**Hand-over after the visit to the bedroom retailer**

They want a triple dresser: a long, low, free-standing clothes chest with nine drawers, two of them hidden behind a pair of doors. It is for couples who share one chest. The style is neoclassical and symmetrical, in honey-coloured wood with brass fittings. Buyers open a drawer in the showroom and expect to see wood there, not runners.

- **Volume:** 400 a year, in runs of about 100.
- **Room:** it stands against a wall under a window sill. At most 2,050 mm long, 600 mm deep and 950 mm high.
- **Mass:** at most 120 kg empty, for two carriers.
- **Loads:** 45 kg on the top, 8 kg of clothes in a large drawer, 5 kg in a small or hidden one.
- **Drawers:** each opens by at least 250 mm and stops there by itself, but comes out without tools for moving house. With 5 kg inside, one hand should move it with no more than 40 N over the whole travel.
- **Doors:** the hidden drawers must pass with the doors open at a right angle.
- **Climate:** heated bedrooms, dry in winter and damp in summer. Allow for a swing of 4% in the wood's moisture. Nothing may jam.
- **Safety:** there will be children in the house. A tip-over restraint to ASTM F3096 goes with every piece.
- **Handles:** customers change them, so they must fit the trade's 114.3 mm (4 1/2 inch) hole centres and M4 screws.

The price is in the middle of the market. Money may go where the buyer looks, and hidden work must be plain.

The maker is a cabinet factory. Its router cuts only from straight above, and there is no labour for carving or for fitting joints by hand.

---

**What the brief asks of the wood**

Two demands shape most of the dresser: 45 kg on a long top, and a 4% moisture swing. Flat-sawn maple moves about 0.35% across the grain for each 1% of moisture. A solid top 508 mm deep would therefore move 508 × 0.0035 × 4 = 7 mm. Wide pieces outside the trays are plywood, and solid maple frames or caps the edges that the buyer sees most.

**Three bays, doors in the middle**

Two bays would be simpler. At the full 2,050 mm they give fronts about 920 mm wide on boxes no more than about 500 mm long, and such drawers skew when pulled at one end. Three bays give outer fronts 510 mm wide on boxes 418 mm long.

Doors in an outer bay would break the symmetry, so they go in the centre. That bay is 586 mm wide against 514 mm outside, which gives two doors of 290 mm. Three shallow drawers, 136 mm high in front, run across the top. Four deep ones, 226 mm high, fill the outer bays, and two trays sit behind the doors. The whole is 1,829 mm wide, 508 mm deep and 838 mm high.

**A case that carries the top**

The two ends and two partitions are 18 mm veneered plywood and stand on the floor. The top is a 25 mm veneered core in a mitred maple border 60 mm wide, with a walnut inlay along the joint. Its longest span is 604 mm between partition centres. With 45 kg in the middle the bending moment is 441 × 604 / 4 = 67,000 N mm. Over the core's 348 mm of ungrooved depth the stress is about 2 N/mm², which is low for plywood.

Nine web frames tie the uprights together. Each has 18 mm beech rails and pine runners, and sits in housings 5 mm deep. Full shelves would use more sheet for no gain, so only the three lowest frames have dust panels.

Maple posts, 65 × 32 mm, hide the front edges of the ends. They carry half-round mahogany columns, brass collars and rosette blocks. The rosettes are shallow enough for ball cutters on the router, so nobody carves by hand.

**Running without visible runners**

Steel slides on the drawer sides would run lightly, but they show as soon as a drawer opens. Wooden runners with a kicker above each side need a close gap there. A solid tray side 184 mm high swells by 184 × 0.0035 × 4 = 2.6 mm and would bind.

Each drawer therefore rests on two nylon glides in front and an acetal clip behind. The clip rides on a T-shaped beech guide, 25 × 16 mm, under the middle of the drawer, and hooks beneath its head. That holds the back down when the drawer is out, so no kicker is needed. A beech channel under the bottom keeps the drawer straight, with 0.5 mm of play on each flank. In the outer bays the glides sit 16 mm from the partition and 63 mm from the end, so the front rail bends little.

**Stopping, and coming out**

A fixed stop would keep the drawer in for good. Instead a leaf spring on the front rail meets a block under the drawer after 290 mm, or 314 mm on the lower tray. A finger under the drawer presses the spring down and lets the drawer out. The spring ducks by itself when the drawer goes back.

**Drawer boxes and fronts**

Outer drawers have 12 mm plywood sides with a maple capping, and 4 mm bottoms. Each side joins the front in a sliding dovetail with one 14-degree flank, so a pull loads the joint's shape as well as its glue. The router cuts only from above, so the side lies on a 14-degree wedge for that cut. Maple mouldings frame the fronts, and a 4 mm lip on each covers the plywood's edge.

Apart from their plywood bottoms the tray boxes are solid maple, because their edges are in full view. Front, sides and back all have their grain level, so they swell together. The upper tray's front rises 191 mm above its sides' lower edge and can grow 2.7 mm there. The rail over the doors lies 19 mm above it, and the door catches clear the floor of its scoop by 32 mm.

**Two doors past each other, and trays between them**

Each door turns on a pin 293.6 mm from the middle of the dresser. With a square meeting edge, its inner corner would swing on √(292.6² + 36.5²) = 294.9 mm. That is 1.3 mm past the middle, where the other door begins at 1 mm. Bevelling the edge back by 3 mm brings the largest radius down to 293.2 mm.

A strip behind the left door closes the gap, so the left door shuts first. Each magnetic catch holds 20 N, which is about 19 N at the knob. If the left door is pulled first it takes the right one with it and needs about twice that.

At 90 degrees the doors' inner faces stand 514 mm apart. The trays are 476 mm wide, which leaves 19 mm on the right, or 14 mm at the knob's screw head, and 13 mm on the left, beside the strip. The trays have scooped fronts instead of handles, because they shut close behind the doors.

**Handles**

Each of the seven drawers in view has a swinging bail between two turned brass posts at 114.3 mm centres. M4 screws hold the posts from inside. One die serves all 2,800 bails a year, so they are cast in zinc and brass-plated. The collars, 800 a year, are investment-cast in brass.

**How the shop makes it**

- Sheet parts are sawn, and routed where they are jointed, with housings no deeper than half the sheet. Where a square part meets a routed corner, the housing runs on past it by the cutter's 5.5 mm radius.
- Mouldings, columns, guides and channels each have one section, so they run in long lengths; the guides' noses are tapered afterwards.
- Posts and rails are planed or moulded, cut to length and, but for the top rail, bored in jigs.
- Hinges, catches, clips, glides, springs, wall straps, screws and dowels are bought.

**Order of assembly**

1. Glue up the web frames and fit guides, glides and springs.
2. Glue the frames sideways into the partitions. Add the front rails and stiles, then close the case with the ends and posts.
3. Fit the top rail, top and cove moulding, then plinth, rosettes, columns and collars. Stain and lacquer.
4. Glue up the drawers and doors, finish them and fit the brass.
5. Hang the doors, screw on the back and wall straps, and push the drawers in over their springs.

**Check against the brief**

- **Size:** met. 1,829 × 838 mm against 2,050 × 950 mm, and 511 mm deep over the wall straps' eyelets against 600 mm.
- **Mass:** estimated at about 100 kg against 120 kg, without the hidden slides; to be weighed with them.
- **45 kg on the top:** about 2 N/mm² by calculation; to be tested.
- **8 kg in a large drawer, 5 kg in the others:** to be tested.
- **Opening of 250 mm, own stop, out without tools:** met as drawn, with 290 mm or more on every drawer; the hidden slides must still give 250 mm, and their stop's strength against a hard pull is to be tested.
- **40 N over the whole travel:** missed near the end. A deep drawer with 5 kg weighs about 95 N. At its stop, glides and clip together press with about three times that, so a friction of 0.2 gives nearly 60 N. The pull acts about 100 mm above the glides and raises this to some 80 to 90 N. I estimate up to 170 N for the upper tray. At 215 mm the same sums already give about 40 N on the deep drawers and the upper tray, so the limit isn't shown to hold even that far. I keep the long travel for access, so ball-bearing slides hidden under the boxes, with their own stop and a finger release, must replace the glides, clips, guides and stop springs. Their fit over the web frames and their cost have to be worked out, they may add 20 kg at most, and the force must be measured.
- **Trays past the doors at a right angle:** met, with 13 mm at the tightest side.
- **No jamming in damp air:** missed by both trays, otherwise to be tested. A tight place for swelling is beside the outer drawers' fronts, where a 65 mm post can grow 65 × 0.0035 × 4 = 0.9 mm into a 2 mm gap. A tray can also wedge if it is pushed at a corner when fully out, because the lower one's back is then only 70 mm from the tip of its guide. Pushed 238 mm off centre, at a friction of 0.2, it meets 2 × 238 / 70 × 0.2 = 1.4 times the push and locks. The upper one has 94 mm and just locks as well, at 2 × 238 / 94 × 0.2 = 1.01. The top centre drawer, 582 mm wide with 118 mm left on its guide, is at the limit with 2 × 291 / 118 × 0.2 = 0.99. The hidden slides should cure this too, as they guide a drawer at both sides; a push at the corner has to show it.
- **Restraint to ASTM F3096:** met by two bought straps, screwed into the solid rear border. Tipping without them is to be tested.
- **Handle centres and screws:** met, 114.3 mm and M4.
- **Middle price:** not costed; parts, labour and the hidden slides must be priced for runs of 100 before release.

One more limit remains. A door at 90 degrees stands only about 2 mm from an open outer drawer at its knob, and the guide's play lets a fully open front sway about 3 mm, so the two can touch. A shorter knob or slides with less play must cure that. The door opens further only when those drawers are shut.

To the buyer: the model that follows still shows the drawers on glides and clips, without the hidden slides. We can't release the dresser until those slides are drawn in and every drawer has been tried on them.

design.py (build123d, millimetres) builds the pieces and their assembly, and ends with product, the parts list, where each made piece names the folder of its shop programs. Its other words: bodies: what moves as one, the first standing still; joins: how the copies of a body hold; joints: a tree, each at 0 in the pose drawn; stops: copies that meet at the end of a range; order: each copy with the way it comes from, and how far; show: about six seconds of the product at work; carries: the load of its use; yearly: how many are made in a year; spec: the ratings, loads, sizes and flows of such a product. Part 1 of 2:

FILE: design.py
"""Triple dresser: seven panelled drawers with bail pulls, and two trays behind two doors."""
import math
from collections import Counter, namedtuple

from build123d import *


WIDTH, DEPTH, HEIGHT = 1829, 508, 838
FIT = 0.2  # room in a glued groove
GAP = 2  # round fronts and doors
PANEL_T = 18  # maple-veneered plywood
LIP = 4  # solid maple over the plywood edges that show
SHEET_T = 6  # dividers, dust panels and the runners' tenons

# Top: a veneered core in a mitred solid border, with a walnut inlay along their joint
TOP_T, BORDER_W, TOP_EDGE_R = 25, 60, 2
INLAY_W, INLAY_T = 20, 2
TONGUE, CORE_GROOVE = 8, 9  # the border's tongue, thick and long, and its groove's depth
CORE_W, CORE_D = WIDTH - 2 * BORDER_W, DEPTH - 2 * BORDER_W
CASE_H = HEIGHT - TOP_T
COVE_W, COVE_H, COVE_R, COVE_FILLET = 15, 25, 11, 7

# Case
CASE_X = 890  # outside of the ends
FACE_Y, FACE_T = -202, 32  # front of posts, rails and stiles
POST_W, POST_H = 65, CASE_H - COVE_H
POST_REBATE = 8  # takes the end panel
CENTRE_BAY = 586
PARTITION_X = (CENTRE_BAY + PANEL_T) / 2
POST_X = CASE_X - POST_W / 2
OUTER_BAY = CASE_X - POST_W - CENTRE_BAY / 2 - PANEL_T
BAY_X = CASE_X - POST_W - OUTER_BAY / 2
FRONT_Y = FACE_Y + FACE_T  # back of shut fronts and doors
END_Y = FRONT_Y - POST_REBATE
BACK_T, BACK_LAP = 4, 12
BACK_Y = DEPTH / 2 - BACK_T
RAIL_H = 60
SILL_Z, DOOR_OPENING = 130, 458
WAIST_Z = SILL_Z + DOOR_OPENING
RAIL_Z = (SILL_Z - RAIL_H, WAIST_Z)  # undersides of the two front rails
UPPER_STILE_H = POST_H - WAIST_Z - RAIL_H
NOTCH_R = 5.5  # the router's corner in housings, notches and mortises
BACK_Z = SILL_Z - 20  # its lower edge
BACK_SCREW_X, BACK_SCREW_Z = (CASE_X - PANEL_T + BACK_LAP / 2, PARTITION_X), (200, 485, 770)
DOWEL_D, DOWEL_L, DOWEL_IN_TOP = 8, 30, 12
TOP_DOWEL_Y, RAIL_DOWEL_Z, STILE_DOWEL_Z = (-150, 150), (15, 45), (-100, 100)
STRAP_X, STRAP_W, STRAP_L, STRAP_T, EYELET_D, EYELET_T = 600, 20, 250, 1.2, 14, 2.5  # ASTM F3096 tip-over straps

# Columns and plinth
BLOCK_T, BLOCK_H = 28, 50
SIDE_COVE_L = DEPTH / 2 - FACE_Y + BLOCK_T
ROSETTE_R, BOSS_R, CIRCLE_W, CIRCLE_DEPTH = 19, 4.5, 3, 1.4
PETALS, PETAL_D = 12, 6
PETAL_PATH = ((8.5, 0.5), (14, 1.8))  # radius and depth at a petal's root and tip
COLUMN_R, COLUMN_TOP = 24, POST_H - BLOCK_H
COLLAR_H, COLLAR_WALL, COLLAR_BEAD_R = 28, 2, 1.5
COLLAR_CLEAR = 0.3  # its ends stand off the post
FLUTES, FLUTE_PITCH, FLUTE_R, FLUTE_DEPTH = 15, 10, 2.5, 0.5
PLINTH_T, PLINTH_H, PLINTH_FACE_H, PLINTH_COVE_R = 24, 112, 85, 10
PLINTH_STEP_Z, PLINTH_LIP = 100, 6
PLINTH_RELIEF = (8, 42)  # depth and height: the boards are glued above it and swell freely

# Web frames: y = 0 is the back of a shut front, z = 0 the top of the frame
FRAME_T, FRAME_D, HOUSING, FRAME_ROOM = 18, BACK_Y - FRONT_Y, 5, 0.5  # FRAME_ROOM: to the floor of each housing
FRAME_RAIL_W, RUNNER_W, FRAME_GROOVE = 62, 30, 10
RUNNER_L = FRAME_D - 2 * FRAME_RAIL_W  # between its shoulders
STUB_L = FRAME_GROOVE - 0.5
CENTRE_FRAME_W = CENTRE_BAY + 2 * (HOUSING - FRAME_ROOM)
OUTER_FRAME_W = CASE_X - PANEL_T - PARTITION_X - PANEL_T / 2 + 2 * (HOUSING - FRAME_ROOM)
OUTER_FRAME_X = (CASE_X - PANEL_T + PARTITION_X + PANEL_T / 2) / 2
SETBACK = 24  # the trays shut this much further in, behind the doors

# A drawer runs on two glides in front and on a clip behind, which hooks under a T-shaped guide and keeps it from tipping
GLIDE_D, GLIDE_T, GLIDE_Y, STEM_D, STEM_L, STEM_RIB = 16, 2, 10, 5, 9, 0.04
GUIDE_W, GUIDE_H, GUIDE_NECK, GUIDE_HEAD = 25, 16, 15, 8  # the section that the stock clip takes
NOSE_L, NOSE_TAPER = 12, 6
GUIDE_SCREW_Y, GUIDE_SINK = 44, 0.5  # from the frame's front and back; the heads lie under the clip's path
PLAY = 0.5  # on each flank of a guide, and under its head
CHANNEL_W, CHANNEL_H, CHANNEL_WEB = 40, 16, 4.5
CLIP_FORE, CLIP_AFT, CLIP_JAW, CLIP_FLARE = 14, 10, 6, 3  # its shoe reaches so far before and behind the drawer's back
CLIP_W, CLIP_H, CLIP_T, CLIP_SCREW_X, CLIP_SCREW_Z = 60, 56, 4, 23, 46
PEG_X, PEG_D, PEG_L = 10, 8, 7

# A leaf spring on the front rail meets a block under the drawer; it ducks as the drawer goes in, and a finger presses it to let it out
STOP_W, STOP_T = 40, 8
STOP_X = (CHANNEL_W + STOP_W) / 2
SPRING_W, SPRING_T, SPRING_TIP, SPRING_H = 25, 0.5, 4, 21.5
SPRING_START, SPRING_SCREW_Y, SPRING_ROOT, SPRING_END, SPRING_SCREW_X = 28, 35, 40, 76, (-7.5, 7.5)

# Drawers: y = 0 is the back of the front, z = 0 the lower edge of the sides
SIDE_T, SIDE_INSET, SIDE_TAIL, CAPPING_R = 12, 8, 10, 3
BOX_L = FRAME_D - SIDE_TAIL - GAP  # to the outside of the drawer's back
BOTTOM_Z, BOTTOM_T, GROOVE, BACK_DROP = 21, 4, 6, 10
FLOOR_Z = BOTTOM_Z + BOTTOM_T
BOTTOM_LAP = GROOVE - 0.5
DOVETAIL_L, DOVETAIL_ANGLE, DOVETAIL_STOP, DOVETAIL_CUTTER = 7, 14, 12, 10  # a sliding dovetail with one flank, on the inner face
UNDERCUT = DOVETAIL_L * math.tan(math.radians(DOVETAIL_ANGLE))
SLOT_W = SIDE_T + FIT - UNDERCUT  # at its mouth
DROP = GLIDE_T + FRAME_T - GAP  # a front hangs over its web frame, and shuts against it
DOOR_W, DOOR_H = (CENTRE_BAY - 3 * GAP) / 2, DOOR_OPENING - 2 * GAP
KNOB_LIP, BACK_BEVEL = 8, 3  # the doors' meeting edges are bevelled so that they swing past each other
TRAY_W, TRAY_T, TRAY_EDGE_R = 476, 15, 4
SCOOP_W, SCOOP_FLAT, SCOOP_H, SCOOP_R = 220, 140, 28, 25
DIVIDER_X, DIVIDER_H, DIVIDER_GROOVE = (0, 235), 75, 4
FELT_T = 1
STROKE = 290
Size = namedtuple("Size", "width height drop side stroke setback")  # the front's width, height and drop; the sides' height
SHALLOW = Size(OUTER_BAY - 2 * GAP, UPPER_STILE_H - 2 * GAP, DROP, 112, STROKE, 0)
CENTRE = SHALLOW._replace(width=CENTRE_BAY - 2 * GAP)
DEEP = Size(SHALLOW.width, (DOOR_H - GAP) / 2, DROP, 196, STROKE, 0)
UPPER_TRAY = Size(TRAY_W, 241, 50, 184, STROKE, SETBACK)
LOWER_TRAY = UPPER_TRAY._replace(height=188, drop=0, stroke=STROKE + SETBACK)  # it shuts over its frame, against the guide
LEVELS = (SILL_Z + FRAME_T, SILL_Z + FRAME_T + DEEP.height + GAP, WAIST_Z + RAIL_H + FRAME_T)  # tops of the frames
CENTRE_LEVELS = (SILL_Z, *LEVELS[1:])

# Mouldings: an outer bead, a flat, and a step and quarter round down to the field
NARROW, WIDE = 33, 45
MOULDING_T, FLAT_T, BEAD_W, STEP_W, STEP_T, OVOLO_R = 16, 14, 6, 10, 9, 6

# Pulls and door fittings
PULL_CENTRES, PULL_RISE = 114.3, 4  # standard 4 1/2 inch boring, M4 screws
PLATE_D, PLATE_T, PLATE_RIM, PLATE_SEAT_D = 28, 3, 1, 12
SPIGOT_D, SPIGOT_L, FOOT_D, FOOT_H, NECK_D, BALL_D, PIVOT_H = 7, 2.5, 10, 2, 8, 12, 16
WIRE_D, EYE_D, EYE_PAST = 5, 5.7, 2  # the eye ends EYE_PAST beyond the post's axis
BAIL_DROP, BAIL_BAR, BAIL_SHOULDER, BAIL_BEND_R = 21, 91, 95, 3
BAR_TAPER = ((43, 2.4), (15, 4), (13, 3.5))  # distance from the middle, and radius
BEAD_L, BEAD_D, RING_X, RING_R, RING_ROUND = 8, 11, 11, 4.6, 1.8
BAIL_CORE, CORE_DRAFT = (60, 2.8), 5  # the bar is cored out from behind to its middle
GATE_FLAT = 5.2  # under the middle bead, where the gate is trimmed off
KNOB_D, KNOB_L, KNOB_STEM_D, KNOB_STEM_L, KNOB_RIM, KNOB_DOME, KNOB_IN = 28, 22, 9, 9, 2, 2.5, 22
M4, TAP_DRILL_D, TAP_L, TAP_DRILL_L, KNOB_TAP_L, KNOB_DRILL_L = 4, 3.3, 8, 11, 10, 13
WASHER_D, WASHER_T, LOCK_D, LOCK_T = 12, 1, 7.6, 0.9  # ISO 7093 and DIN 127 washers for M4
STRIP_W, STRIP_T, STRIP_LAP = 24, 6, 10  # the left door's dust strip, which the right door laps
HINGE_L, HINGE_W, LEAF_T, KNUCKLES, KNUCKLE_D, PIN_D = 60, 40, 1.2, 5, 5.2, 2.8  # stock butt hinge
LEAF_SCREW_D, LEAF_HOLE, LEAF_SINK, LEAF_SCREW_Y, LEAF_SCREW_Z = 3.5, 3.9, 6.3, 11.5, (-22, 0, 22)  # its drilling
HINGE_Z, MORTISE_ROOM, MORTISE_DEPTH = (-160, 160), 2, KNUCKLE_D - GAP  # let into the stile only
HINGE_SCREW_Z = [h + z for h in HINGE_Z for z in LEAF_SCREW_Z]
PIN_X, PIN_Y = (CENTRE_BAY + KNUCKLE_D) / 2 - GAP, FRONT_Y - PANEL_T - FLAT_T / 2 - LEAF_SCREW_Y
DOOR_Z, DOOR_OPEN = SILL_Z + DOOR_OPENING / 2, 90
DOOR_SWING = 176.8  # until the knob meets the shut drawers
CATCH_X, STRIKE_Z, STRIKE_L, STRIKE_D = 40, 577, 10, 10
CATCH_L, CATCH_BODY, CATCH_H, CATCH_D, CATCH_EAR = 32, 15, 13, 13, 3  # stock magnetic catch
CATCH_SCREW_X, CATCH_SCREW_Y, CATCH_SLOT = (-12, 12), 6.9, (6, 3.5)  # the slots set the door flush
CATCH_BLOCK, CATCH_SEAT = (124, 28, 50), WAIST_Z - 1.5  # the catches hang above the upper tray and its scoop
STRIP_TOP = CATCH_SEAT - GAP  # the dust strip passes under the catch block

# Holes: where, which way, diameter, depth, and the countersink's diameter
Bore = namedtuple("Bore", "at along d depth sink", defaults=[0])
PILOT, CLEAR, HEAD, M4_CLEAR = 2.1, 3.3, 6, 5  # for 3 mm wood screws and M4 pull screws
DOWEL_HOLE = DOWEL_D + 0.1
HINGE_PILOT = CLIP_PILOT = 2.5  # for 3.5 mm screws
PILOT_4, CLEAR_4, HEAD_4 = 2.8, 4.3, 8  # for 4 mm wood screws
UP, DOWN, LEFT, RIGHT, FORE, AFT = (0, 0, 1), (0, 0, -1), (-1, 0, 0), (1, 0, 0), (0, -1, 0), (0, 1, 0)
CORE_HOLES = [Bore((s * PARTITION_X, y, 0), UP, DOWEL_HOLE, DOWEL_IN_TOP + 1) for s in (-1, 1) for y in TOP_DOWEL_Y]
BORDER_HOLES = [Bore((x, WIDTH / 2 - CASE_X + PANEL_T / 2, 0), UP, DOWEL_HOLE, DOWEL_IN_TOP + 1) for x in TOP_DOWEL_Y]
BACK_HOLES = [Bore((s * x, BACK_T, z), FORE, CLEAR, BACK_T, HEAD) for x in BACK_SCREW_X for s in (-1, 1) for z in BACK_SCREW_Z]
RAIL_HOLES = [Bore((s * (CASE_X - POST_W), FACE_T / 2, z), (-s, 0, 0), DOWEL_HOLE, DOWEL_L / 2 + 1) for s in (-1, 1) for z in RAIL_DOWEL_Z]
STRAP_HOLES = [Bore((s * STRAP_X, 0, TOP_T / 2), AFT, PILOT_4, 39) for s in (-1, 1)]
GUIDE_HOLES = [Bore((0, y, GUIDE_H), DOWN, CLEAR_4, GUIDE_H, HEAD_4 + 2 * GUIDE_SINK) for y in (GUIDE_SCREW_Y, FRAME_D - GUIDE_SCREW_Y)]
CATCH_HOLES = [Bore((s * CATCH_X + x, STRIKE_L + CATCH_SCREW_Y, 0), UP, PILOT, 15) for s in (-1, 1) for x in CATCH_SCREW_X]
LEAF_HOLES = [Bore((z, 0, FLAT_T / 2), AFT, HINGE_PILOT, 15, LEAF_HOLE) for z in HINGE_SCREW_Z]
KNOB_HOLE = [Bore((0, KNOB_IN, FLAT_T), DOWN, M4_CLEAR, FLAT_T)]
FACE_DOWEL_Z = [*[z + RAIL_H / 2 for z in RAIL_Z], *[DOOR_Z + z for z in STILE_DOWEL_Z], POST_H - UPPER_STILE_H / 2]
EYE = [Bore((-BALL_D / 2, 0, PIVOT_H), RIGHT, EYE_D, BALL_D / 2 + EYE_PAST)]


def edge_holes(hand=0):
    """In an end or a partition: dowels for the top, pilots for the back."""
    return ([Bore((0, y, CASE_H), DOWN, DOWEL_HOLE, DOWEL_L - DOWEL_IN_TOP + 1) for y in TOP_DOWEL_Y]
            + [Bore((hand * (BACK_LAP - PANEL_T) / 2, BACK_Y, z), FORE, PILOT, 22) for z in BACK_SCREW_Z])


def dowel_holes(points, along):
    return [Bore(point, along, DOWEL_HOLE, DOWEL_L / 2 + 1) for point in points]


def partition_holes():
    """The dowels in its front edge set its place on the rails, and carry the stiles."""
    return edge_holes() + dowel_holes([(0, FRONT_Y, z) for z in FACE_DOWEL_Z], AFT)


def rail_holes(*more_x):
    return RAIL_HOLES + dowel_holes([(s * x, FACE_T, RAIL_H / 2) for x in (PARTITION_X, *more_x) for s in (-1, 1)], FORE)


def stile_holes(*heights):
    return dowel_holes([(0, FRONT_Y, z) for z in heights], FORE)


def mortise_holes():
    return [Bore((MORTISE_DEPTH - PANEL_T / 2, PIN_Y + LEAF_SCREW_Y, z), RIGHT, HINGE_PILOT, 11, LEAF_HOLE) for z in HINGE_SCREW_Z]


def catch_block_holes():
    return CATCH_HOLES + dowel_holes([(s * CATCH_X, 0, WAIST_Z + RAIL_H / 2 - CATCH_SEAT) for s in (-1, 1)], AFT)


def post_holes(hand):
    return [Bore((-hand * POST_W / 2, FACE_T / 2, r + z), (hand, 0, 0), DOWEL_HOLE, DOWEL_L / 2 + 1) for r in RAIL_Z for z in RAIL_DOWEL_Z]


def frame_rail_holes(guide_x, *sizes):
    """For the guide, the stop spring and the glides; right through and on both sides, so that a rail serves either way up."""
    places = [(0, GUIDE_SCREW_Y, PILOT_4), *[(s * STOP_X + x, SPRING_SCREW_Y, PILOT) for s in (-1, 1) for x in SPRING_SCREW_X],
              *[(s * side_x(size), glide_y(size), STEM_D) for size in sizes for s in (-1, 1)]]
    return [Bore((guide_x + x, y, FRAME_T / 2), DOWN, d, FRAME_T) for x, y, d in places]


def glide_y(size):
    return GLIDE_Y + size.setback * bool(size.drop)


def box_l(size):
    return BOX_L - size.setback


def pull_z(size):
    return size.height / 2 - size.drop + PULL_RISE


def pull_holes(size):
    return [Bore((s * PULL_CENTRES / 2, 0, pull_z(size)), FORE, M4_CLEAR, PANEL_T) for s in (-1, 1)]


def stop_screw(size, z):
    """It goes up through the stop block and the bottom into the drawer's back."""
    return (STOP_X, box_l(size) - SIDE_T / 2, z)


def stop_holes(size):
    return [Bore(stop_screw(size, BOTTOM_Z - STOP_T), UP, CLEAR, STOP_T, HEAD)]


def bottom_holes(size):
    return [Bore(stop_screw(size, BOTTOM_Z), UP, CLEAR, BOTTOM_T)]


def back_holes(size):
    """In a drawer's back: for the clip's pegs and screws, and for the stop block's screw."""
    clip = ((PEG_X, PEG_D + 0.1, PEG_L + 0.5), (CLIP_SCREW_X, CLIP_PILOT, 9.5))
    return [*[Bore((s * x, box_l(size), CLIP_SCREW_Z), FORE, d, depth) for x, d, depth in clip for s in (-1, 1)],
            Bore(stop_screw(size, FLOOR_Z), UP, PILOT, 15)]


def door_holes(hand):
    """Knob and strike. The right door is drawn upside down."""
    return [Bore((DOOR_W - KNOB_IN, 0, 0), FORE, M4_CLEAR, PANEL_T),
            Bore((CENTRE_BAY / 2 - GAP - CATCH_X, 0, -hand * (STRIKE_Z - DOOR_Z)), FORE, PILOT, 13)]


def side_x(size):
    """The middle of a drawer's right side."""
    return size.width / 2 - SIDE_INSET - SIDE_T / 2


def drill(holes):
    for hole in holes:
        with Locations(Plane(hole.at, z_dir=-Vector(hole.along))):
            if hole.sink:
                CounterSinkHole(hole.d / 2, hole.sink / 2, hole.depth, 90)
            else:
                Hole(hole.d / 2, hole.depth)


def board(x, y, z, mode=Mode.ADD):
    """A block between two limits along each axis."""
    with Locations((sum(x) / 2, sum(y) / 2, sum(z) / 2)):
        Box(abs(x[1] - x[0]), abs(y[1] - y[0]), abs(z[1] - z[0]), mode=mode)


def across(size):
    return (-size / 2, size / 2)


def panel(width, depth, thickness):
    with BuildPart() as part:
        board(across(width), (0, depth), (0, thickness))
    return part.part


def strip(section, length, start=0, end=0, holes=()):
    """A length of moulding along x, measured at y = 0; a mitre of 45 at the start or -45 at the end shortens it toward +y."""
    with BuildPart() as part:
        with BuildSketch(Plane.YZ):
            add(section)
        extrude(amount=length, both=True)
        for s, mitre in ((-1, start), (1, end)):
            split(bisect_by=Plane((s * length / 2, 0, 0), z_dir=(-s, s * math.tan(math.radians(mitre)), 0)))
        drill(holes)
    return part.part


# ---- Top

def border_section():
    with BuildSketch() as section:
        Rectangle(BORDER_W, TOP_T, align=Align.MIN)
        fillet(section.vertices().group_by(Axis.X)[0], TOP_EDGE_R)
        with Locations((BORDER_W + TONGUE / 2, TOP_T / 2)):
            Rectangle(TONGUE, TONGUE)
    return section.sketch


def make_long_border():
    return strip(border_section(), WIDTH, 45, -45)


def make_rear_border():  # takes the wall straps' screws
    return strip(border_section(), WIDTH, 45, -45, STRAP_HOLES)


def make_short_border():
    return strip(border_section(), DEPTH, 45, -45, BORDER_HOLES)


def make_top_core():
    with BuildPart() as core:
        board(across(CORE_W), across(CORE_D), (0, TOP_T))
        for z, height, reach in ((TOP_T - INLAY_T, INLAY_T, INLAY_W), ((TOP_T - TONGUE - FIT) / 2, TONGUE + FIT, CORE_GROOVE)):
            with BuildSketch(Plane.XY.offset(z)):  # the inlay's rebate, the border's groove
                Rectangle(CORE_W, CORE_D)
                Rectangle(CORE_W - 2 * reach, CORE_D - 2 * reach, mode=Mode.SUBTRACT)
            extrude(amount=height, mode=Mode.SUBTRACT)
        drill(CORE_HOLES)
    return core.part


def make_long_inlay():
    return strip(Rectangle(INLAY_W, INLAY_T, align=Align.MIN), CORE_W, 45, -45)


def make_short_inlay():
    return strip(Rectangle(INLAY_W, INLAY_T, align=Align.MIN), CORE_D, 45, -45)


def cove_section():
    with BuildSketch() as section:
        Rectangle(COVE_W, COVE_H, align=(Align.MAX, Align.MIN))
        with Locations((-COVE_W, COVE_H - COVE_FILLET - COVE_R)):
            Circle(COVE_R, mode=Mode.SUBTRACT)
            Rectangle(2 * COVE_R, COVE_H, align=(Align.CENTER, Align.MAX), mode=Mode.SUBTRACT)
    return section.sketch


def make_front_cove():
    return strip(cove_section(), 2 * CASE_X, 45, -45)


def make_left_cove():
    return strip(cove_section(), SIDE_COVE_L, end=-45)


def make_right_cove():
    return strip(cove_section(), SIDE_COVE_L, start=45)


# ---- Case

def rail(length, depth, height, holes=()):
    with BuildPart() as part:
        board(across(length), (0, depth), (0, height))
        drill(holes)
    return part.part


def make_top_rail():
    return rail(2 * CASE_X, END_Y - FACE_Y + BLOCK_T, COVE_H)


def make_waist_rail():
    return rail(2 * (CASE_X - POST_W), FACE_T, RAIL_H, rail_holes(CATCH_X))


def make_sill_rail():  # in pine, mostly behind the plinth
    return rail(2 * (CASE_X - POST_W), FACE_T, RAIL_H, rail_holes())

def make_upper_stile():
    with BuildPart() as stile:
        board(across(PANEL_T), (FACE_Y, FRONT_Y), across(UPPER_STILE_H))
        drill(stile_holes(0))
    return stile.part

def make_hinge_stile():
    """Drawn for the right door; the left one is turned upside down."""
    with BuildPart() as stile:
        board(across(PANEL_T), (FACE_Y, FRONT_Y), across(DOOR_OPENING))
        with BuildSketch(Plane.YZ.offset(-PANEL_T / 2)):  # the hinges' mortises
            with Locations(*[(PIN_Y, z) for z in HINGE_Z]):
                RectangleRounded(HINGE_W + 2 * MORTISE_ROOM, HINGE_L + 2 * MORTISE_ROOM, NOTCH_R)
        extrude(amount=MORTISE_DEPTH, mode=Mode.SUBTRACT)
        drill(stile_holes(*STILE_DOWEL_Z) + mortise_holes())
    return stile.part


def end_panel(hand):
    """hand is -1 on the left and 1 on the right. Housings and rebate"""
    inner = -hand * PANEL_T / 2
    with BuildPart() as end:
        board(across(PANEL_T), (END_Y, DEPTH / 2), (0, CASE_H))
        for z in LEVELS:
            board((inner, inner + hand * HOUSING), (END_Y, DEPTH / 2), (z - FRAME_T, z + FIT), Mode.SUBTRACT)
        board((inner, inner + hand * BACK_LAP), (BACK_Y, DEPTH / 2), (0, CASE_H), Mode.SUBTRACT)
        drill(edge_holes(hand))
    return end.part


def make_left_end():
    return end_panel(-1)


def make_right_end():
    return end_panel(1)


def housings(outer):
    """In a partition's outer or inner face: each frame's level, and where its housing starts. The upper tray's is stopped."""
    levels, setbacks = (LEVELS, (0, 0, 0)) if outer else (CENTRE_LEVELS, (0, SETBACK, 0))
    return [(z, FRONT_Y + setback - NOTCH_R) for z, setback in zip(levels, setbacks)]


def partition(hand):
    with BuildPart() as part:
        board(across(PANEL_T), (FRONT_Y, BACK_Y), (0, CASE_H))
        for face in (-1, 1):  # housings
            with BuildSketch(Plane.YZ.offset(face * PANEL_T / 2)):
                with Locations(*[(y, z - FRAME_T) for z, y in housings(face == hand)]):
                    RectangleRounded(DEPTH, FRAME_T + FIT, NOTCH_R, align=Align.MIN)
            extrude(amount=-face * HOUSING, mode=Mode.SUBTRACT)
        drill(partition_holes())
    return part.part


def make_left_partition():
    return partition(-1)


def make_right_partition():
    return partition(1)


def corner_post(hand):
    with BuildPart() as post:
        board(across(POST_W), (0, FACE_T), (0, POST_H))
        board((hand * (POST_W / 2 - PANEL_T), hand * POST_W / 2), (FACE_T - POST_REBATE, FACE_T), (0, POST_H), Mode.SUBTRACT)
        drill(post_holes(hand))
    return post.part


def make_left_post():
    return corner_post(-1)


def make_right_post():
    return corner_post(1)


def make_back():
    with BuildPart() as back:
        board(across(2 * (CASE_X - PANEL_T + BACK_LAP - FIT)), (0, BACK_T), (BACK_Z, CASE_H))
        drill(BACK_HOLES)
    return back.part


def make_catch_block():
    """Dowelled behind the waist rail; it carries both catches."""
    return rail(*CATCH_BLOCK, catch_block_holes())


# ---- Columns and plinth

def make_column():
    with BuildPart() as column:
        Cylinder(COLUMN_R, COLUMN_TOP - PLINTH_H, align=(Align.CENTER, Align.CENTER, Align.MIN))
        split(bisect_by=Plane.XZ)
    return column.part


def make_collar():
    inner, outer = COLUMN_R + 0.1, COLUMN_R + COLLAR_WALL
    with BuildPart() as collar:
        with BuildSketch(Plane.XZ):
            with Locations((outer - 0.4, COLLAR_BEAD_R), (outer - 0.4, COLLAR_H - COLLAR_BEAD_R)):
                Circle(COLLAR_BEAD_R - 0.1)
            with Locations((inner, 0)):
                Rectangle(outer - inner, COLLAR_H, align=Align.MIN)
        revolve(axis=Axis.Z, revolution_arc=-180)
        with BuildSketch(Plane.XY.offset(2.5 * COLLAR_BEAD_R)):
            with PolarLocations(outer + FLUTE_R - FLUTE_DEPTH, FLUTES, -90 - FLUTE_PITCH * (FLUTES - 1) / 2, FLUTE_PITCH * FLUTES):
                Circle(FLUTE_R)
        extrude(amount=COLLAR_H - 5 * COLLAR_BEAD_R, mode=Mode.SUBTRACT)
        split(bisect_by=Plane.XZ.offset(COLLAR_CLEAR))
    return collar.part


def make_rosette_block():
    """Carved with ball cutters; its face is z = 0."""
    root, tip = (Vector(r, 0, PETAL_D / 2 - depth) for r, depth in PETAL_PATH)
    with BuildPart() as petal:
        with BuildSketch(Plane((root + tip) / 2, x_dir=tip - root, z_dir=FORE)):
            SlotCenterToCenter((tip - root).length, PETAL_D)
            split(bisect_by=Plane.ZX)
        revolve(axis=Axis(root, tip - root))
    with BuildPart() as block:
        board(across(POST_W), across(BLOCK_H), (-BLOCK_T, 0))
        with Locations((0, 0, CIRCLE_W / 2 - CIRCLE_DEPTH)):
            for radius in (BOSS_R, ROSETTE_R):
                Torus(radius, CIRCLE_W / 2, mode=Mode.SUBTRACT)
        with PolarLocations(0, PETALS):
            add(petal.part, mode=Mode.SUBTRACT)
    return block.part


def plinth_section(back=0):
    with BuildSketch() as section:
        with BuildLine():
            cove_top = (PLINTH_COVE_R - PLINTH_T, PLINTH_FACE_H + PLINTH_COVE_R)
            Polyline((-PLINTH_T, PLINTH_FACE_H), (-PLINTH_T, 0), (back, 0), (back, PLINTH_H), (-PLINTH_LIP, PLINTH_H),
                     (-PLINTH_LIP, PLINTH_STEP_Z), (cove_top[0], PLINTH_STEP_Z), cove_top)
            RadiusArc(cove_top, (-PLINTH_T, PLINTH_FACE_H), PLINTH_COVE_R)
        make_face()
        if not back:
            Rectangle(*PLINTH_RELIEF, align=(Align.MAX, Align.MIN), mode=Mode.SUBTRACT)
    return section.sketch


def make_front_plinth():
    """Mitred into the blocks, so that the moulding runs on round the inside corners."""
    return strip(plinth_section(), 2 * (CASE_X - POST_W), -45, 45)


def make_side_plinth():
    return strip(plinth_section(), DEPTH / 2 - FACE_Y)


def plinth_block(hand):
    """The plinth's moulding runs round three sides of it; its inner back corner is mitred for the front plinth."""
    with BuildPart() as block:
        with BuildSketch(Plane.YZ):
            add(plinth_section(BLOCK_T))
        extrude(amount=POST_W, both=True)
        with BuildSketch(Plane.XZ):
            with Locations((-POST_W / 2, 0)):
                add(plinth_section(POST_W / 2))
            mirror(about=Plane.YZ)
        extrude(amount=POST_W, both=True, mode=Mode.INTERSECT)
        split(bisect_by=Plane((-hand * POST_W / 2, BLOCK_T, 0), z_dir=(hand, -1, 0)))
    return block.part


def make_left_plinth_block():
    return plinth_block(-1)


def make_right_plinth_block():
    return plinth_block(1)


# ---- Web frames, guides and stops

OUTER_RAIL_HOLES = frame_rail_holes(BAY_X - OUTER_FRAME_X, DEEP)
CENTRE_RAIL_HOLES = frame_rail_holes(0, CENTRE, LOWER_TRAY)
TRAY_RAIL_HOLES = frame_rail_holes(0, UPPER_TRAY)


def frame_rail(width, holes, setback=0):
    with BuildSketch() as section:
        with Locations((FRAME_RAIL_W, 0)):
            Rectangle(FRAME_RAIL_W - setback, FRAME_T, align=(Align.MAX, Align.CENTER))
            Rectangle(2 * FRAME_GROOVE, SHEET_T + FIT, mode=Mode.SUBTRACT)
    return strip(section.sketch, width, holes=holes)


def make_outer_frame_rail():
    return frame_rail(OUTER_FRAME_W, OUTER_RAIL_HOLES)


def make_centre_frame_rail():
    return frame_rail(CENTRE_FRAME_W, CENTRE_RAIL_HOLES)


def make_tray_frame_rail():
    """The upper tray's front hangs before it."""
    return frame_rail(CENTRE_FRAME_W, TRAY_RAIL_HOLES, SETBACK)


def make_runner():
    with BuildPart() as runner:
        Box(RUNNER_W, RUNNER_L, FRAME_T)
        Box(RUNNER_W, RUNNER_L + 2 * STUB_L, SHEET_T)
    return runner.part


def make_outer_dust_panel():
    return panel(OUTER_FRAME_W - 2 * RUNNER_W - 1, RUNNER_L + 2 * STUB_L, SHEET_T)


def make_centre_dust_panel():
    return panel(CENTRE_FRAME_W - 2 * RUNNER_W - 1, RUNNER_L + 2 * STUB_L, SHEET_T)


def guide(start):
    """A T in section; its nose is tapered to find the clip."""
    with BuildPart() as part:
        board(across(GUIDE_NECK), (start, FRAME_D), (0, GUIDE_H))
        board(across(GUIDE_W), (start, FRAME_D), (GUIDE_H - GUIDE_HEAD, GUIDE_H))
        for s in (-1, 1):
            split(bisect_by=Plane((s * GUIDE_W / 2, start + NOSE_L, 0), z_dir=(-s * NOSE_L, NOSE_TAPER, 0)))
        drill(GUIDE_HOLES)
    return part.part


def make_guide():
    return guide(0)


def make_tray_guide():
    return guide(SETBACK)


def channel(size):
    length = (0, box_l(size) - CLIP_FORE - PLAY)
    with BuildPart() as part:
        board(across(CHANNEL_W), length, (BOTTOM_Z - CHANNEL_H, BOTTOM_Z))
        board(across(GUIDE_W + 2 * PLAY), length, (0, BOTTOM_Z - CHANNEL_WEB), Mode.SUBTRACT)
    return part.part


def make_channel():
    return channel(DEEP)


def make_tray_channel():
    return channel(UPPER_TRAY)


def stop_block(size):
    """Under the bottom, beside the channel and flush with the drawer's back; its length sets the stroke."""
    face = SPRING_END + size.stroke - size.setback
    with BuildPart() as block:
        board((STOP_X - STOP_W / 2, STOP_X + STOP_W / 2), (face, box_l(size)), (BOTTOM_Z - STOP_T, BOTTOM_Z))
        drill(stop_holes(size))
    return block.part


def make_stop_block():
    return stop_block(DEEP)


def make_tray_stop():
    return stop_block(LOWER_TRAY)


# ---- Drawers

def dovetail_slot(size):
    """For the right side: a plain groove whose inner wall is undercut, both round at the top as the cutters leave them."""
    top, tip = size.side - DOVETAIL_STOP, DOVETAIL_CUTTER / 2
    inner = side_x(size) - (SIDE_T + FIT) / 2
    with BuildPart() as slot:
        with BuildSketch(Plane((inner + tip, 0, top))):
            Polygon((0, -DOVETAIL_L), (tip, -DOVETAIL_L), (tip - UNDERCUT, 0), (0, 0), align=None)
        revolve(axis=Axis((inner + tip, 0, top), FORE), revolution_arc=180)
        with BuildSketch(Plane((inner + tip, 0, top))):
            Polygon((-tip, -DOVETAIL_L), (0, -DOVETAIL_L), (0, 0), (UNDERCUT - tip, 0), align=None)
        extrude(amount=-top - size.drop)
        with BuildSketch(Plane.XZ):
            with Locations((inner + UNDERCUT + SLOT_W / 2, (top - size.drop) / 2)):
                SlotCenterToCenter(top + size.drop, SLOT_W, rotation=90)
        extrude(amount=DOVETAIL_L)
    return slot.part


def scoop_line(size):
    top = size.height - size.drop
    half = [(size.width / 2, top), (SCOOP_W / 2, top), (SCOOP_FLAT / 2, top - SCOOP_H)]
    return half + [(-x, z) for x, z in half[::-1]]


def front(size, tray=False, divided=False):
    slot = dovetail_slot(size)
    with BuildPart() as part:
        if tray:
            with BuildSketch(Plane.XZ) as outline:
                Polygon((-size.width / 2, -size.drop), (size.width / 2, -size.drop), *scoop_line(size), align=None)
                fillet([v for v in outline.vertices() if abs(v.X) < SCOOP_W], SCOOP_R)
            extrude(amount=TRAY_T)
            rim = [e for e in part.edges() if e.bounding_box().min.Z > 0 and e.bounding_box().size.X > 1]
            fillet(rim, TRAY_EDGE_R)
        else:
            board(across(size.width - 2 * LIP), (-PANEL_T, 0), (LIP - size.drop, size.height - size.drop - LIP))
            drill(pull_holes(size))
        add([slot, slot.mirror(Plane.YZ)], mode=Mode.SUBTRACT)
        with BuildSketch(Plane.XZ):  # the bottom's groove
            with Locations((0, BOTTOM_Z + (BOTTOM_T + FIT) / 2)):
                SlotCenterToCenter(2 * side_x(size), BOTTOM_T + FIT)
        extrude(amount=GROOVE, mode=Mode.SUBTRACT)
        if divided:
            with BuildSketch(Plane.XZ):
                with Locations(*[(x, FLOOR_Z + DIVIDER_H / 2) for x in DIVIDER_X]):
                    SlotCenterToCenter(DIVIDER_H, SHEET_T + FIT, rotation=90)
            extrude(amount=DIVIDER_GROOVE, mode=Mode.SUBTRACT)
    return part.part


def make_shallow_front():
    return front(SHALLOW)


def make_centre_front():
    return front(CENTRE, divided=True)


def make_deep_front():
    return front(DEEP)


def make_upper_tray_front():  # the trays' boards are glued up from strips
    return front(UPPER_TRAY, tray=True)


def make_lower_tray_front():
    return front(LOWER_TRAY, tray=True)


def tail_h(size):
    return size.side - DOVETAIL_STOP - NOTCH_R


def side(size, hand):
    inner, back = (-hand * SIDE_T / 2, hand * (GROOVE - SIDE_T / 2)), box_l(size)
    with BuildPart() as part:
        board(across(SIDE_T), (-DOVETAIL_L, back + SIDE_TAIL), (0, size.side))
        with BuildSketch(Plane.YZ):  # the tail stops short of the top edge
            with Locations((0, tail_h(size))):
                RectangleRounded(4 * NOTCH_R, size.side, NOTCH_R, align=(Align.MAX, Align.MIN))
        extrude(amount=SIDE_T, both=True, mode=Mode.SUBTRACT)
        with BuildSketch():  # its flank
            Polygon((inner[0], -DOVETAIL_L), (inner[0] + hand * UNDERCUT, 0), (inner[0], 0), align=None)
        extrude(amount=size.side, dir=UP, mode=Mode.SUBTRACT)
        board(inner, (-DOVETAIL_L, back + SIDE_TAIL), (BOTTOM_Z, FLOOR_Z + FIT), Mode.SUBTRACT)
        board(inner, (back - SIDE_T - FIT, back), (0, size.side), Mode.SUBTRACT)  # the back's housing
    return part.part


def make_shallow_left_side():
    return side(SHALLOW, -1)


def make_shallow_right_side():
    return side(SHALLOW, 1)


def make_deep_left_side():
    return side(DEEP, -1)


def make_deep_right_side():
    return side(DEEP, 1)


def make_tray_left_side():
    return side(LOWER_TRAY, -1)


def make_tray_right_side():
    return side(LOWER_TRAY, 1)


def make_capping():
    """On the top edge of a plywood side."""
    with BuildPart() as capping:
        board(across(SIDE_T), (0, BOX_L + SIDE_TAIL), (0, LIP))
        fillet(capping.edges().filter_by(Axis.Y).group_by(Axis.Z)[-1], CAPPING_R)
    return capping.part


def drawer_back(size, divided=False):
    height, inside = (FLOOR_Z, size.side - BACK_DROP), box_l(size) - SIDE_T
    with BuildPart() as part:
        board(across(2 * (side_x(size) - SIDE_T / 2 + GROOVE)), (inside, inside + SIDE_T), height)
        for x in DIVIDER_X if divided else ():
            board((x - (SHEET_T + FIT) / 2, x + (SHEET_T + FIT) / 2), (0, inside + DIVIDER_GROOVE), height, Mode.SUBTRACT)
        drill(back_holes(size))
    return part.part


def make_shallow_back():
    return drawer_back(SHALLOW)


def make_centre_back():
    return drawer_back(CENTRE, divided=True)


def make_deep_back():
    return drawer_back(DEEP)


def make_tray_back():
    return drawer_back(UPPER_TRAY)


def bottom(size):
    with BuildPart() as part:
        board(across(2 * (side_x(size) - SIDE_T / 2 + BOTTOM_LAP)), (-BOTTOM_LAP, box_l(size)), (BOTTOM_Z, FLOOR_Z))
        drill(bottom_holes(size))
    return part.part


def make_outer_bottom():
    return bottom(DEEP)


def make_centre_bottom():
    return bottom(CENTRE)


def make_tray_bottom():
    return bottom(UPPER_TRAY)


def make_divider():
    return panel(SHEET_T, BOX_L - SIDE_T + 2 * DIVIDER_GROOVE, DIVIDER_H)


def make_lining():
    return panel(2 * side_x(SHALLOW) - SIDE_T - 1, BOX_L - SIDE_T - 1, FELT_T)


# ---- Mouldings and doors

def moulding(width, length, holes=(), lipped=True):
    """On a drawer, its lip reaches back over the edge of the plywood front."""
    with BuildSketch() as section:
        with BuildLine():
            bead_z = MOULDING_T - BEAD_W / 2
            Polyline((0, bead_z), (0, 0), (width, 0), (width, STEP_T - OVOLO_R))
            RadiusArc((width, STEP_T - OVOLO_R), (width - OVOLO_R, STEP_T), -OVOLO_R)
            Polyline((width - OVOLO_R, STEP_T), (width - STEP_W, STEP_T), (width - STEP_W, FLAT_T), (BEAD_W, FLAT_T))
            ThreePointArc((BEAD_W, FLAT_T), (BEAD_W / 2, MOULDING_T), (0, bead_z))
        make_face()
        if lipped:
            Rectangle(LIP, PANEL_T, align=(Align.MIN, Align.MAX))
    return strip(section.sketch, length, 45, -45, holes)


def make_shallow_long_moulding():
    return moulding(NARROW, SHALLOW.width)


def make_centre_long_moulding():
    return moulding(NARROW, CENTRE.width)


def make_shallow_short_moulding():
    return moulding(NARROW, SHALLOW.height)


def make_deep_long_moulding():
    return moulding(WIDE, DEEP.width)


def make_deep_short_moulding():
    return moulding(WIDE, DEEP.height)


def make_door_short_moulding():  # the doors' faces are framed like the deep fronts
    return moulding(WIDE, DOOR_W, lipped=False)


def make_door_hinge_moulding():
    return moulding(WIDE, DOOR_H, LEAF_HOLES, lipped=False)


def make_door_knob_moulding():
    return moulding(WIDE, DOOR_H, KNOB_HOLE, lipped=False)


def door(hand):
    with BuildPart() as part:
        board((LIP, DOOR_W - KNOB_LIP), (-PANEL_T, 0), across(DOOR_H - 2 * LIP))
        drill(door_holes(hand))
    return part.part


def make_left_door():
    return door(-1)


def make_right_door():
    return door(1)


def make_door_short_lipping():
    with BuildPart() as part:
        board((LIP, DOOR_W - KNOB_LIP), (-PANEL_T, 0), across(LIP))
    return part.part


def make_door_hinge_lipping():
    with BuildPart() as part:
        board((0, LIP), (-PANEL_T, 0), across(DOOR_H))
    return part.part


def make_door_knob_lipping():
    with BuildPart() as part:
        with BuildSketch():
            Polygon((-KNOB_LIP, -PANEL_T), (0, -PANEL_T), (-BACK_BEVEL, 0), (-KNOB_LIP, 0), align=None)
        extrude(amount=DOOR_H / 2, both=True)
    return part.part


def make_dust_strip():
    with BuildPart() as part:
        board((STRIP_LAP - STRIP_W, STRIP_LAP), (0, STRIP_T), (-DOOR_H / 2, STRIP_TOP - DOOR_Z))
    return part.part


# ---- Brassware

def make_backplate():
    with BuildPart() as plate:
        with BuildSketch(Plane.XZ):
            with BuildLine():
                rim, seat = (PLATE_D / 2, PLATE_RIM), (PLATE_SEAT_D / 2, PLATE_T)
                Polyline(seat, ((SPIGOT_D + FIT) / 2, PLATE_T), ((SPIGOT_D + FIT) / 2, 0), (PLATE_D / 2, 0), rim)
                TangentArc(seat, rim, tangent=(1, 0))
            make_face()
        revolve(axis=Axis.Z)
    return plate.part

def make_pull_post():
    with BuildPart() as post:
        with BuildSketch(Plane.XZ):
            for d, low, high in ((SPIGOT_D, PLATE_T - SPIGOT_L, PLATE_T), (FOOT_D, PLATE_T, PLATE_T + FOOT_H), (NECK_D, PLATE_T, PIVOT_H)):
                with Locations((0, (low + high) / 2)):
                    Rectangle(d, high - low)
            with Locations((0, PIVOT_H)):
                Circle(BALL_D / 2)
            split(bisect_by=Plane.YZ)
        revolve(axis=Axis.Z)
        base = (0, 0, PLATE_T - SPIGOT_L)
        drill([Bore(base, UP, M4, TAP_L), Bore(base, UP, TAP_DRILL_D, TAP_DRILL_L), *EYE])
    return post.part


def make_bail():
    """Hangs from its pins on the x axis; the bar swells toward three beads."""
    half = [(PULL_CENTRES / 2 + EYE_PAST - 0.4, 0), (BAIL_SHOULDER / 2, 0), (BAIL_BAR / 2, -BAIL_DROP)]
    with BuildPart() as bail:
        with BuildLine(Plane.XZ) as path:
            FilletPolyline(*half, *[(-x, z) for x, z in half[::-1]], radius=BAIL_BEND_R)
        with BuildSketch(Plane.YZ.offset(half[0][0])):
            Circle(WIRE_D / 2)
        sweep(path=path.line)
        with BuildSketch(Plane.XY.offset(-BAIL_DROP)):
            Polygon((0, 0), (BAR_TAPER[0][0], 0), *BAR_TAPER, (0, BAR_TAPER[-1][1]), align=None)
            with Locations((RING_X, RING_R - RING_ROUND)):
                Circle(RING_ROUND)
            Ellipse(BEAD_L / 2, BEAD_D / 2)
            mirror(about=Plane.YZ)
            split(bisect_by=Plane.ZX)
        revolve(axis=Axis((0, 0, -BAIL_DROP), RIGHT))
        split(bisect_by=Plane.XY.offset(-BAIL_DROP - GATE_FLAT))
        with BuildSketch(Plane((0, BEAD_D / 2, -BAIL_DROP), x_dir=RIGHT, z_dir=FORE)):
            SlotOverall(*BAIL_CORE)
        extrude(amount=BEAD_D / 2, taper=CORE_DRAFT, mode=Mode.SUBTRACT)
    return bail.part


def make_knob():
    with BuildPart() as knob:
        with BuildSketch(Plane.XZ):
            with BuildLine():
                stem, rim = (KNOB_STEM_D / 2, KNOB_STEM_L), (KNOB_D / 2, KNOB_L - KNOB_DOME)
                Polyline((0, KNOB_L), (0, 0), (KNOB_STEM_D / 2, 0), stem, (KNOB_D / 2, rim[1] - KNOB_RIM), rim)
                TangentArc((0, KNOB_L), rim, tangent=(1, 0))
            make_face()
        revolve(axis=Axis.Z)
        drill([Bore((0, 0, 0), UP, M4, KNOB_TAP_L), Bore((0, 0, 0), UP, TAP_DRILL_D, KNOB_DRILL_L)])
    return knob.part


# ---- Bought parts

def leaf(side, knuckles):
    """Half of a butt hinge, open flat on z = 0, with its pin along y."""
    pitch, width = HINGE_L / KNUCKLES, (HINGE_W - KNUCKLE_D) / 2 - 0.2
    with BuildPart() as part:
        board((side * (HINGE_W / 2 - width), side * HINGE_W / 2), across(HINGE_L), (0, LEAF_T))
        fillet(part.edges().filter_by(Axis.Z).group_by(Axis.X)[-1 if side > 0 else 0], LEAF_T / 2)
        for k in knuckles:
            y, wide = (k + 0.5) * pitch - HINGE_L / 2, pitch - 0.15 * (0 < k < KNUCKLES - 1)
            board((0, side * (HINGE_W / 2 - width)), (y - wide / 2, y + wide / 2), (0, LEAF_T))
            with Locations(Pos(0, y, KNUCKLE_D / 2) * Rot(90, 0, 0)):
                Cylinder(KNUCKLE_D / 2, wide)
        with Locations(*[(side * LEAF_SCREW_Y, y, LEAF_T) for y in LEAF_SCREW_Z]):
            CounterSinkHole(LEAF_HOLE / 2, LEAF_SINK / 2, counter_sink_angle=90)
    return part.part


def make_fixed_leaf():
    with BuildPart() as part:
        add(leaf(-1, range(0, KNUCKLES, 2)))
        with Locations(*[Pos(0, y, KNUCKLE_D / 2) * Rot(90, 0, 0) for y in across(HINGE_L)]):
            Cylinder(PIN_D / 2 + 0.12, 0.8, mode=Mode.SUBTRACT)
        with Locations(Pos(0, 0, KNUCKLE_D / 2) * Rot(90, 0, 0)):
            Cylinder(PIN_D / 2, HINGE_L)
    return part.part


def make_door_leaf():
    with BuildPart() as part:
        add(leaf(1, range(1, KNUCKLES, 2)))
        with Locations(Pos(0, 0, KNUCKLE_D / 2) * Rot(90, 0, 0)):
            Cylinder(PIN_D / 2 + 0.03, HINGE_L, mode=Mode.SUBTRACT)
    return part.part


def make_catch():
    with BuildPart() as catch:
        board(across(CATCH_L), (1, CATCH_D), (-CATCH_EAR, 0))
        board(across(CATCH_BODY), (0, CATCH_D), (-CATCH_H, 0))
        with BuildSketch():
            with Locations(*[(x, CATCH_SCREW_Y) for x in CATCH_SCREW_X]):
                SlotOverall(*CATCH_SLOT, rotation=90)
        extrude(amount=-CATCH_EAR, mode=Mode.SUBTRACT)
    return catch.part


def make_clip():
    """Its shoe rides on the guide, and its mouth is flared; y = 0 is the outside of the drawer's back."""
    roof = GUIDE_H - GLIDE_T
    jaw = roof - GUIDE_HEAD - PLAY
    with BuildPart() as clip:
        board(across(CHANNEL_W), (-CLIP_FORE, CLIP_AFT), (jaw - CLIP_JAW, BOTTOM_Z))
        board(across(CLIP_W), (0, CLIP_T), (BOTTOM_Z, CLIP_H))
        board(across(GUIDE_W + 2 * PLAY), (-CLIP_FORE, CLIP_AFT), (jaw, roof), Mode.SUBTRACT)
        board(across(GUIDE_NECK + 2 * PLAY), (-CLIP_FORE, CLIP_AFT), (jaw - CLIP_JAW, jaw), Mode.SUBTRACT)
        mouth = clip.faces().sort_by(Axis.Y)[-1].edges()
        chamfer([e for e in mouth if abs(e.center().X) < CHANNEL_W / 2 - 1 and jaw - CLIP_JAW + 1 < e.center().Z < roof + 1], CLIP_FLARE)
        with BuildSketch(Plane.XZ):
            with Locations((-PEG_X, CLIP_SCREW_Z), (PEG_X, CLIP_SCREW_Z)):
                Circle(PEG_D / 2)
        extrude(amount=PEG_L)
        drill([Bore((s * CLIP_SCREW_X, CLIP_T, CLIP_SCREW_Z), FORE, LEAF_HOLE, CLIP_T) for s in (-1, 1)])
    return clip.part


def make_stop_spring():
    """A foot, a tongue that rises toward the back, and a tip that is turned down."""
    half = SPRING_T / 2
    with BuildPart() as spring:
        with BuildSketch(Plane.YZ):
            with BuildLine():
                FilletPolyline((SPRING_START, half), (SPRING_ROOT, half), (SPRING_END - half, SPRING_H),
                               (SPRING_END - half, SPRING_H - SPRING_TIP), radius=2 * SPRING_T)
                offset(amount=half)
            make_face()
        extrude(amount=SPRING_W / 2, both=True)
        drill([Bore((x, SPRING_SCREW_Y, SPRING_T), DOWN, CLEAR, SPRING_T) for x in SPRING_SCREW_X])
    return spring.part


def make_wall_strap():
    """Hangs from its upper eyelet; the lower one is for the screw in the wall."""
    eyelets = [(0, 0), (0, STRAP_W - STRAP_L)]
    with BuildPart() as strap:
        board(across(STRAP_W), (STRAP_W / 2 - STRAP_L, STRAP_W / 2), (0, STRAP_T))
        with Locations(*eyelets):
            Cylinder(EYELET_D / 2, EYELET_T, align=(Align.CENTER, Align.CENTER, Align.MIN))
        drill([Bore((*at, EYELET_T), DOWN, CLEAR_4, EYELET_T, HEAD_4) for at in eyelets])
    return strap.part


def turned(*points):
    with BuildPart() as part:
        with BuildSketch(Plane.XZ):
            Polygon((0, points[0][1]), *points, (0, points[-1][1]), align=None)
        revolve(axis=Axis.Z)
    return part.part


def make_strike():
    return turned((0.2, -12), (1.5, -9), (1.5, 0), (3, 0), (3, STRIKE_L - 2), (STRIKE_D / 2, STRIKE_L - 2), (STRIKE_D / 2, STRIKE_L))


def make_glide():
    stem, head = STEM_D / 2 + STEM_RIB, GLIDE_D / 2
    return turned((stem - 0.5, -STEM_L), (stem, 1 - STEM_L), (stem, 0), (head, 0), (head, GLIDE_T / 2), (head - 1, GLIDE_T))


def wood_screw(length, d=3):
    return turned((0.1, -length), (d / 2, 1.2 * d - length), (d / 2, -d / 2), (d, 0))


def machine_screw(length):
    return turned((1.55, -length), (2, 0.5 - length), (2, 0), (4, 0), (4, 1.4), (2.45, 3.1))


def tapping_screw(length, d):
    return turned((0.1 * d, -length), (d / 2, 0.8 * d - length), (d / 2, 0), (0.95 * d, 0), (0.95 * d, 0.48 * d), (0.63 * d, 0.83 * d))


def washer(bore, d, thickness):
    with BuildPart() as part:
        Cylinder(d / 2, thickness, align=(Align.CENTER, Align.CENTER, Align.MIN))
        Hole(bore / 2)
    return part.part


def make_dowel():
    return turned((DOWEL_D / 2 - 1, -DOWEL_L / 2), (DOWEL_D / 2, 1 - DOWEL_L / 2), (DOWEL_D / 2, DOWEL_L / 2 - 1), (DOWEL_D / 2 - 1, DOWEL_L / 2))


# ---- Places

class Drawer(namedtuple("Drawer", "name size bay level out front sides back bottom")):
    """bay is -1, 0 or 1; out is how far it stands open; the rest name its boards."""

    @property
    def frame(self):  # the top of its web frame, under the guide, at the line of the shut fronts
        return Pos(self.bay * BAY_X, FRONT_Y, (LEVELS if self.bay else CENTRE_LEVELS)[self.level])

    @property
    def at(self):
        return self.frame * Pos(0, self.size.setback - self.out, GLIDE_T)

    @property
    def pull(self):  # on the field, z outward
        return self.at * Pos(0, -PANEL_T, pull_z(self.size)) * Rot(90, 0, 0)

    @property
    def rear(self):  # the outside of its back
        return self.at * Pos(0, box_l(self.size), 0)


DRAWERS = [
    Drawer("top left drawer", SHALLOW, -1, 2, 142, "Shallow", "Shallow", "Shallow", "Outer"),
    Drawer("top right drawer", SHALLOW, 1, 2, 145, "Shallow", "Shallow", "Shallow", "Outer"),
    Drawer("top centre drawer", CENTRE, 0, 2, 135, "Centre", "Shallow", "Centre", "Centre"),
    Drawer("middle left drawer", DEEP, -1, 1, 215, "Deep", "Deep", "Deep", "Outer"),
    Drawer("middle right drawer", DEEP, 1, 1, 210, "Deep", "Deep", "Deep", "Outer"),
    Drawer("bottom left drawer", DEEP, -1, 0, 285, "Deep", "Deep", "Deep", "Outer"),
    Drawer("bottom right drawer", DEEP, 1, 0, 288, "Deep", "Deep", "Deep", "Outer"),
    Drawer("upper tray", UPPER_TRAY, 0, 1, 222, "Upper tray", "Tray", "Tray", "Tray"),
    Drawer("lower tray", LOWER_TRAY, 0, 0, 312, "Lower tray", "Tray", "Tray", "Tray"),
]
PULLED, TRAYS = DRAWERS[:7], DRAWERS[7:]
HANDS = (-1, 1)
PINS = [Pos(s * PIN_X, PIN_Y, DOOR_Z) * Rot(0, 90 + s * 90, 0) for s in HANDS]
DOORS = [pin * Rot(0, 0, -DOOR_OPEN) * Pos(KNUCKLE_D / 2, FRONT_Y - PIN_Y, 0) for pin in PINS]


def having(**what):
    return [d for d in DRAWERS if all(getattr(d, key) == value for key, value in what.items())]


def edges_of(at, width, height, turns):
    """Places for mitred strips round a rectangle: 0 is its lower edge, 90 its right one."""
    return [at * Rot(0, 0, a) * Pos(0, -(width if a % 180 else height) / 2, 0) for a in turns]


def front_edges(drawers, turns):
    return [p for d in drawers for p in edges_of(d.pull * Pos(0, -PULL_RISE, 0), d.size.width, d.size.height, turns)]


def door_edges(turns):
    return [p for at in DOORS for p in edges_of(at * Pos(DOOR_W / 2, -PANEL_T, 0) * Rot(90, 0, 0), DOOR_W, DOOR_H, turns)]


def frame_at(d):
    """The middle of a web frame; the left ones are the right ones turned over."""
    return d.frame * Pos(d.bay * (OUTER_FRAME_X - BAY_X), FRAME_D / 2, -FRAME_T / 2) * Rot(0, 180 * (d.bay < 0), 0)
